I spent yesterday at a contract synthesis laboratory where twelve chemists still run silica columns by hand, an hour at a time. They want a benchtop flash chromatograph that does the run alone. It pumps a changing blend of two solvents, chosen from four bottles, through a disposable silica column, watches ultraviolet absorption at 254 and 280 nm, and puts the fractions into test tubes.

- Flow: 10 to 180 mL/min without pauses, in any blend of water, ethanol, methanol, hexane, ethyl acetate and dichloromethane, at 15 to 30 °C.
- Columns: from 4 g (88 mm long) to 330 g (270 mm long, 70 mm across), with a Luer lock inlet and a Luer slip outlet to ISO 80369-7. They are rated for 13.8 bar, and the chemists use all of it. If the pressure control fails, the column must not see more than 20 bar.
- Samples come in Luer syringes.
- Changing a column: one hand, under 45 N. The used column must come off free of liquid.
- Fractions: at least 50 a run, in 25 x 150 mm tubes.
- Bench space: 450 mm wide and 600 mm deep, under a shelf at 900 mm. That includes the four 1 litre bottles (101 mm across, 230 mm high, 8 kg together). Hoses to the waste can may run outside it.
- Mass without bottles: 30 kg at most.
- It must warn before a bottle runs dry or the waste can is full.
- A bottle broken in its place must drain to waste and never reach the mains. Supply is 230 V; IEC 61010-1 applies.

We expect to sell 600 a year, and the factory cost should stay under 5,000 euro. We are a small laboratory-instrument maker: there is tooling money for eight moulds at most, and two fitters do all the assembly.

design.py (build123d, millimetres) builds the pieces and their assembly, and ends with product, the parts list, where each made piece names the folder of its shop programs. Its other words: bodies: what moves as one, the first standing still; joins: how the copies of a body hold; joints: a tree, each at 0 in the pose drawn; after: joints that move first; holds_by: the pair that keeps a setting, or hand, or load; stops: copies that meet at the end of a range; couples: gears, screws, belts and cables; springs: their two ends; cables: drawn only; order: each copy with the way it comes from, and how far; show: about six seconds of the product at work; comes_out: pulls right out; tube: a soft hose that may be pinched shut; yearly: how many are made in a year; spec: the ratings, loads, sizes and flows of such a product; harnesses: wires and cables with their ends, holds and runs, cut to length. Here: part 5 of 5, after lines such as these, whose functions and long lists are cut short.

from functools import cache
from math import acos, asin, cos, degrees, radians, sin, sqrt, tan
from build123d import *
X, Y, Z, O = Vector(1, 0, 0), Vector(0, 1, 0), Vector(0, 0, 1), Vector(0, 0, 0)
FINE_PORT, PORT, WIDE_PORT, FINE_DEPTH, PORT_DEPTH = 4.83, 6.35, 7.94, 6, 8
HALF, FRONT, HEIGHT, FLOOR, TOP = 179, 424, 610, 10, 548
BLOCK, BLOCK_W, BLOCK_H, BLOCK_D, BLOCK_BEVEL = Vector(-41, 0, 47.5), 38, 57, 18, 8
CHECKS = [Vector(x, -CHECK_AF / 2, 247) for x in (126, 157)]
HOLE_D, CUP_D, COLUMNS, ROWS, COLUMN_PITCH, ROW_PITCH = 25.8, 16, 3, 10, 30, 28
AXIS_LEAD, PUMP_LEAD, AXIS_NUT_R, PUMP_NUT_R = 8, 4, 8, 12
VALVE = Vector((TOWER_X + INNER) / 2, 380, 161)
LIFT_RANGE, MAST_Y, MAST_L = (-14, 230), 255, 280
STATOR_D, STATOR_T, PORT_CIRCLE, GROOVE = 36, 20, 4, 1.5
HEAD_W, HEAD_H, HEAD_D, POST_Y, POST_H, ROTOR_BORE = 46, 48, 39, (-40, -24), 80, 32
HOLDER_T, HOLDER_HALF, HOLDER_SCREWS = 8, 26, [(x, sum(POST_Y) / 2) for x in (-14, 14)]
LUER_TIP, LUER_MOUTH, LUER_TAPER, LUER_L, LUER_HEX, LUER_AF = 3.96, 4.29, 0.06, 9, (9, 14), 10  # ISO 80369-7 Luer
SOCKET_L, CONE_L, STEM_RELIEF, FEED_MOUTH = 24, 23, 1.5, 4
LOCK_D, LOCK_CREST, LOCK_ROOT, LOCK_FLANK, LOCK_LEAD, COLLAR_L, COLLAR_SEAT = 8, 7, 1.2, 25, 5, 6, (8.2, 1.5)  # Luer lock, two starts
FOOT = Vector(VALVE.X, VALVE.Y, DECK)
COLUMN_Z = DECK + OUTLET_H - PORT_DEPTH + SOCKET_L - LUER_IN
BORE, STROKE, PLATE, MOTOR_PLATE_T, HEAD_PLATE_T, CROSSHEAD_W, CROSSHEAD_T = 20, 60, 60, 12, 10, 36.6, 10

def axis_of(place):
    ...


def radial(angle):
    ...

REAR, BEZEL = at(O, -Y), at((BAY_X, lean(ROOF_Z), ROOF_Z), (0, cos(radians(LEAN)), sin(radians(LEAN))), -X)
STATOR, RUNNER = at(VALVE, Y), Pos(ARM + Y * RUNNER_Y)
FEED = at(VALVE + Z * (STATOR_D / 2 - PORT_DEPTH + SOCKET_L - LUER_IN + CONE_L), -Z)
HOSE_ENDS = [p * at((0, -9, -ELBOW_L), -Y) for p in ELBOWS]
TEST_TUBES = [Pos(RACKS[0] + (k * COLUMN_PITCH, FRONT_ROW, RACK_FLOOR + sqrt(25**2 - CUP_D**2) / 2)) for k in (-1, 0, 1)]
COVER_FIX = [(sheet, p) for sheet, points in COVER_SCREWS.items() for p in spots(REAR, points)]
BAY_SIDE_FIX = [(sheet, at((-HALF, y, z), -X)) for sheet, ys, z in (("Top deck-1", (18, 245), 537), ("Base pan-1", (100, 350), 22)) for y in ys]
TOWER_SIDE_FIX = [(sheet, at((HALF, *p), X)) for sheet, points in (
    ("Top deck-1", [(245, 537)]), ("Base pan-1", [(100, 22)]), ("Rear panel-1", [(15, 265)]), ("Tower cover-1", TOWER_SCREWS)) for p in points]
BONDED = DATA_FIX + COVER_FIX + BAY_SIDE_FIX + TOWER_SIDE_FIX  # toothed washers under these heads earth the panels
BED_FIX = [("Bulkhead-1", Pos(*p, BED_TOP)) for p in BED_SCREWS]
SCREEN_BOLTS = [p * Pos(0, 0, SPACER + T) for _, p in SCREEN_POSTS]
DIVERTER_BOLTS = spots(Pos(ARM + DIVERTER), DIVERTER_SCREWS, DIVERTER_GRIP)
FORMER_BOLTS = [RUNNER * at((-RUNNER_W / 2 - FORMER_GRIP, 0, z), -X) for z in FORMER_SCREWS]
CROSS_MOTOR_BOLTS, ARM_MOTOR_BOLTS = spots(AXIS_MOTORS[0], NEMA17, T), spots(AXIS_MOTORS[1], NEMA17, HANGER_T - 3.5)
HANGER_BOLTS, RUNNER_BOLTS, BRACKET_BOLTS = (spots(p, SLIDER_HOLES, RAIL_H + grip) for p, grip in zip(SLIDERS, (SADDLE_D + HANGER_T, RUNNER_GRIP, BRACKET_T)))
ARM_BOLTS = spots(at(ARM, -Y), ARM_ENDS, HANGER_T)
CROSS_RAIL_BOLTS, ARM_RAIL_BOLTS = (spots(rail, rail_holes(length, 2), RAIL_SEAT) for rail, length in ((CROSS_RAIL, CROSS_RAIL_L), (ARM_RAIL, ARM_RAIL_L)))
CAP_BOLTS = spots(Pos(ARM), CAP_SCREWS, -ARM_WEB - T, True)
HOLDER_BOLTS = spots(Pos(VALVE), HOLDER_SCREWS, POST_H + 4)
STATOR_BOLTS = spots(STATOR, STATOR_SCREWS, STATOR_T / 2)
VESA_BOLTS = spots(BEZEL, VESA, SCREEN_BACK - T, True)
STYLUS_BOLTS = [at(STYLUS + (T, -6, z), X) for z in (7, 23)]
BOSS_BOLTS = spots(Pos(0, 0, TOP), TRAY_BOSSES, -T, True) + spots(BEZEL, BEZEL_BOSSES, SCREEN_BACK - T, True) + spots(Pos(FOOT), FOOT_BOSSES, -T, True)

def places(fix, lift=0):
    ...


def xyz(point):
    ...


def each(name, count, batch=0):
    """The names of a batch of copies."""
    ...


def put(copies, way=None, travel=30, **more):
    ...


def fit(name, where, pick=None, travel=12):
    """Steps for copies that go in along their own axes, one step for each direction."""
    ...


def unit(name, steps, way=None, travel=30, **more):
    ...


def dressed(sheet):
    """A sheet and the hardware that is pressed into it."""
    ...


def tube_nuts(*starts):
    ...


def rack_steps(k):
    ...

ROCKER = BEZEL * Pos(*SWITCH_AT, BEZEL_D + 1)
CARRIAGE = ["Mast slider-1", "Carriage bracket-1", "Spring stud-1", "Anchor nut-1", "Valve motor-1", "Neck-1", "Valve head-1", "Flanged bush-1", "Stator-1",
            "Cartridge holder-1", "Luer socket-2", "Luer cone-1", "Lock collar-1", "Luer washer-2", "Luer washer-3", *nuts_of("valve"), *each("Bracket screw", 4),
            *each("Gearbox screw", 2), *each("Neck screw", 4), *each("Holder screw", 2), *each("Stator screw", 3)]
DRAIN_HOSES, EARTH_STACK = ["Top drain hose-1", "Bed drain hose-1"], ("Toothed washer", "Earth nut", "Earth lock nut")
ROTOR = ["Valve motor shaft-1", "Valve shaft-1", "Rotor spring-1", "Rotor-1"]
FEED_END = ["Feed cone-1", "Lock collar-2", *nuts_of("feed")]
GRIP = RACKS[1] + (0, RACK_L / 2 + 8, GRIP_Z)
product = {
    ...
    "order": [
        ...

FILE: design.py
        *unit("valve head", [put("Valve head-1"), put("Flanged bush-1", Y, 40), put("Cartridge holder-1", Z), *fit("Holder screw", HOLDER_BOLTS)], Y),
        put(each("Neck screw", 2, 1), Y, 50), put("Valve shaft-1", Y, 80), put("Rotor spring-1", Y), put("Rotor-1", Y),
        *unit("stator", [put("Stator-1"), put("Luer washer-2", Z), put("Luer socket-2", Z), put("Luer washer-3", -Z), *unit("upper mount", [put("Luer cone-1"), put("Lock collar-1", -Z)], -Z),
                         *tube_nuts("valve")], Y, 60), *fit("Stator screw", STATOR_BOLTS, travel=35),
        *unit("feed end", [put("Feed cone-1"), put("Lock collar-2", -Z), *tube_nuts("feed")], path=[[0, 0, 6], [0, 40, 0]], lead=LOCK_LEAD, at=xyz(FEED.position)),
        put("Column-1", path=[[0, 0, 7], [0, 60, 0]], aside={name: [0, 0, 20] for name in CARRIAGE + ROTOR + FEED_END}),  # then it is twisted into the collar
        *unit("collector arm", [
            put("Arm-1"), put("Arm rail-1", -Z, 60), *fit("Arm rail screw", ARM_RAIL_BOLTS), put("Arm slider-1", Y, 70), put("Side home sensor-2", -Y, 50), put("Sensor screw-4", -Z, 20),
            *unit("runner", [put("Runner-1"), put("Axis nut-2", -Y), put(each("Axis nut screw", 2, 1), -Y), put("Drop former-1", -X),
                             *fit("Drop former screw", FORMER_BOLTS), put("Nozzle-1", -Z), put("Fine tube nut-1", Y)], Y, 60),
            *unit("diverter", [put("Diverter valve-1"), *tube_nuts("diverter")], Z), *fit("Diverter screw", DIVERTER_BOLTS, travel=20),
            *fit("Runner screw", RUNNER_BOLTS, travel=50), put("Arm cap-1", Y), *fit("End stop screw", CAP_BOLTS),
            *unit("hanger", [put("Hanger-1"), put(["Arm motor-1", "Arm lead screw-1"], -Y, 290), *fit("Arm motor screw", ARM_MOTOR_BOLTS)], -Y, 290),
            *fit("Arm end screw", ARM_BOLTS, travel=15)], path=[[0, 0, -70], [0, 360, 0]]), *fit("Hanger screw", HANGER_BOLTS, travel=40),
        *unit("screen", [put("Bezel-1"), put(["Standby switch-1", "Rocker-1"], axis_of(BEZEL)), put("USB socket-1", axis_of(BEZEL)),
                         *unit("display", [*dressed("Screen bracket-1"), put("Touch screen-1", axis_of(BEZEL)), *fit("Display screw", VESA_BOLTS)], -axis_of(BEZEL), 60),
                         *fit("Boss screw", BOSS_BOLTS, range(4, 8))], axis_of(BEZEL), 100), *fit("Screen screw", SCREEN_BOLTS, (0, 1)),
        *unit("bed", [put("Rack bed-1"), put("Drain elbow-2", -Z)], Y, 360), *fit("Bed screw", places(BED_FIX)),
        *fit("Hose clamp", HOSE_ENDS, travel=20), put(DRAIN_HOSES, in_place="threaded"),  # each clamp is pinched once its hose is on
        *unit("bay side", [put("Bay side-1"), put(["Pocket handle-1", "Stylus holder-1"], -X), *fit("Stylus holder screw", STYLUS_BOLTS)], -X),
        put("Service cover-1", -Y), put("Tower side-1", X), *fit("Bonding washer", places(BONDED), range(2, len(BONDED))), *fit("Cover screw", places(COVER_FIX)),
        *fit("Side screw", places(BAY_SIDE_FIX + TOWER_SIDE_FIX)), *fit("Screen screw", SCREEN_BOLTS, (2, 3)), put("Stylus-1", Z),
        *unit("first rack", [*rack_steps(1), put(each("Test tube", 3), Z, 100)], Y, 320), *unit("second rack", rack_steps(2), Y, 320),
    ],
    "show": [
        {"move": {"standby": 20}, "seconds": 0.3}, {"move": {"lift": 110}, "seconds": 0.8}, {"move": {"lift": 0}, "seconds": 0.8},
        {"move": {"inject": 60, "pump A": 2700, "pump B": 900, "fan": 720, "cross drive": -360 * 2 * COLUMN_PITCH / AXIS_LEAD}, "seconds": 1.5},
        {"move": {"pump A": 5400, "pump B": 3600, "fan": 1440, "cross drive": -7560, "reach drive": -360 * 5 * ROW_PITCH / AXIS_LEAD}, "seconds": 1.5},
        {"move": {"inject": 0, "pump A": 0, "pump B": 0, "fan": 2160, "cross drive": 0, "reach drive": 0, "rack 2": 120}, "seconds": 1.3},
    ],
    "spec": {
        "size": [None, None, HEIGHT], "grams": 27000, "volts": 230, "watts": 150, "bar": 13.8, "range_c": [15, 40],
        "mates": [["Luer cone-1", "luer male lock"], ["Luer socket-1", "luer female"], ["Luer socket-2", "luer female lock"], ["Feed cone-1", "luer male lock"],
                  ["Inlet block-1", "1/4-28 port"], ["Stator-1", "1/4-28 port"]],
        "wetted": ["Inlet block-1", "Check body-1", "Adapter-1", "Ball spring-1", "Barrel-1", "Piston-1", "Gland O-ring-1", "Mixer-1", "Stator-1", "Rotor-1", "Luer cone-1",
                   "Luer socket-1", "Outlet block-1", "Flow cell-1", "Light guide-1", "Nozzle-1", "Check ball-1", "Adapter washer-1", "Tube nut-1",
                   "Selector valve-1", "Diverter valve-1", "Pressure sensor-1", "Column-1", "Ram-1", "Gland-1", "Piston seal-1", "Ram seal-1", "Piston washer-1", "Ball seat-1",
                   "Mixing element-1", "Relief valve-1", "Feed cone-1", "Cell spacer-1", "Drop former-1", "Waste union-1", "Waste tee-1", "Drain spout-1", "Drain elbow-1", *DRAIN_HOSES],
        "meets": ["water", "ethanol", "methanol", "hexane", "ethyl acetate", "dichloromethane"],
        "work": [{"drive": f"pump {s}", "by": "motor", "out": f"stroke {s}", "travel": STROKE, "newtons": 434, "rated": 1200} for s in "AB"],
        "flows": [
            {"of": "ethanol", "bar": 13.8, "in": xyz(CHECKS[0] - Z * 20), "out": xyz(CHECKS[0] + Z * 20), "open": {"check 1": 1.5}, "shut": {"check 1": 0}},
            {"of": "ethanol", "bar": 13.8, "in": xyz((STATOR * Pos(radial(30) * 9)).position), "out": xyz(VALVE - Z * 25), "open": {"inject": 60}, "shut": {"inject": 120}, "bore": 1},
        ],
        "loads": [{"in": "Barrel-1", "bar": 13.8}, {"on": "Bottle tray-1", "newtons": 160, "way": [0, 0, -1]}],
        "acts": [
            {"act": "fitting nut", "mate": "1/4-28 fitting", "hold": "Inlet block-1", "at": xyz(BLOCK + (15, -14, 10)), "by": ["ferrule"], "curve": [[0, 10], [1800, 20], [1890, 400]], "source": "context, handling 2"},
            {"act": "hose on barb", "mate": "PVC hose 6.4 x 9.5", "hold": "Drain elbow-1", "at": xyz(HOSE_ENDS[0].position - Z * 11), "by": ["hose stretch"], "curve": [[0, 0], [3, 10], [13, 25]], "source": "worked"},
            {"act": "key press", "joint": "standby", "from": 0, "to": 20, "grip": "Rocker-1", "at": xyz((ROCKER * Pos(5.5, 0, 4.6)).position), "hold": "Base pan-1",
             "by": ["Standby switch-1"], "curve": [[0, 0], [8, 4], [12, 1], [20, 4]], "source": "worked"},
            {"act": "slide a rack in", "joint": "rack 2", "from": 140, "to": 0, "grip": "Rack-2", "at": xyz(GRIP), "hold": "Base pan-1",
             "by": [["Rack floor-2", "Rack bed-1"]], "curve": [[140, 0.7], [1, 0.7], [0, 1]], "source": "worked"},
            {"act": "spring clamp", "joint": "lift", "from": 0, "to": LIFT_RANGE[1], "grip": "Cartridge holder-1", "at": xyz(VALVE + (36, 16, POST_H + HOLDER_T / 2)), "hold": "Base pan-1",
             "by": ["Clamp spring-1"], "curve": [[0, 24], [115, 31], [230, 38]], "source": "worked"},
            {"act": "luer lock", "joint": "column", "from": 180, "to": 0, "grip": "Column-1", "at": [FOOT.X, FOOT.Y, COLUMN_Z + 40], "hold": "Luer cone-1",
             "by": [["Column-1", "Luer cone-1"]], "curve": [[180, 2], [30, 5], [0, 80]], "source": "worked"},
            {"act": "luer lock", "joint": "feed", "from": 0, "to": 180, "grip": "Feed cone-1", "at": xyz(FEED.position - Z * LUER_HEX[0]), "hold": "Luer socket-2",
             "by": [["Feed cone-1", "Luer socket-2"]], "curve": [[0, 80], [30, 5], [180, 2]], "source": "worked"},
            {"act": "seat the sample syringe", "mate": "luer male", "hold": "Luer socket-2", "at": xyz(VALVE + Z * (STATOR_D / 2 - PORT_DEPTH + SOCKET_L)),
             "by": ["Luer socket-2"], "curve": [[0, 0], [5, 1], [5.5, 25]], "source": "worked"},
            {"act": "tube from hole", "joint": "tube", "from": 0, "to": 100, "grip": "Test tube-1", "at": xyz(TEST_TUBES[0].position + Z * 120), "hold": "Rack-1",
             "by": [["Test tube-1", "Rack-1"]], "curve": [[0, 0.3], [100, 0.3]], "source": "worked"},
        ],
    },
}
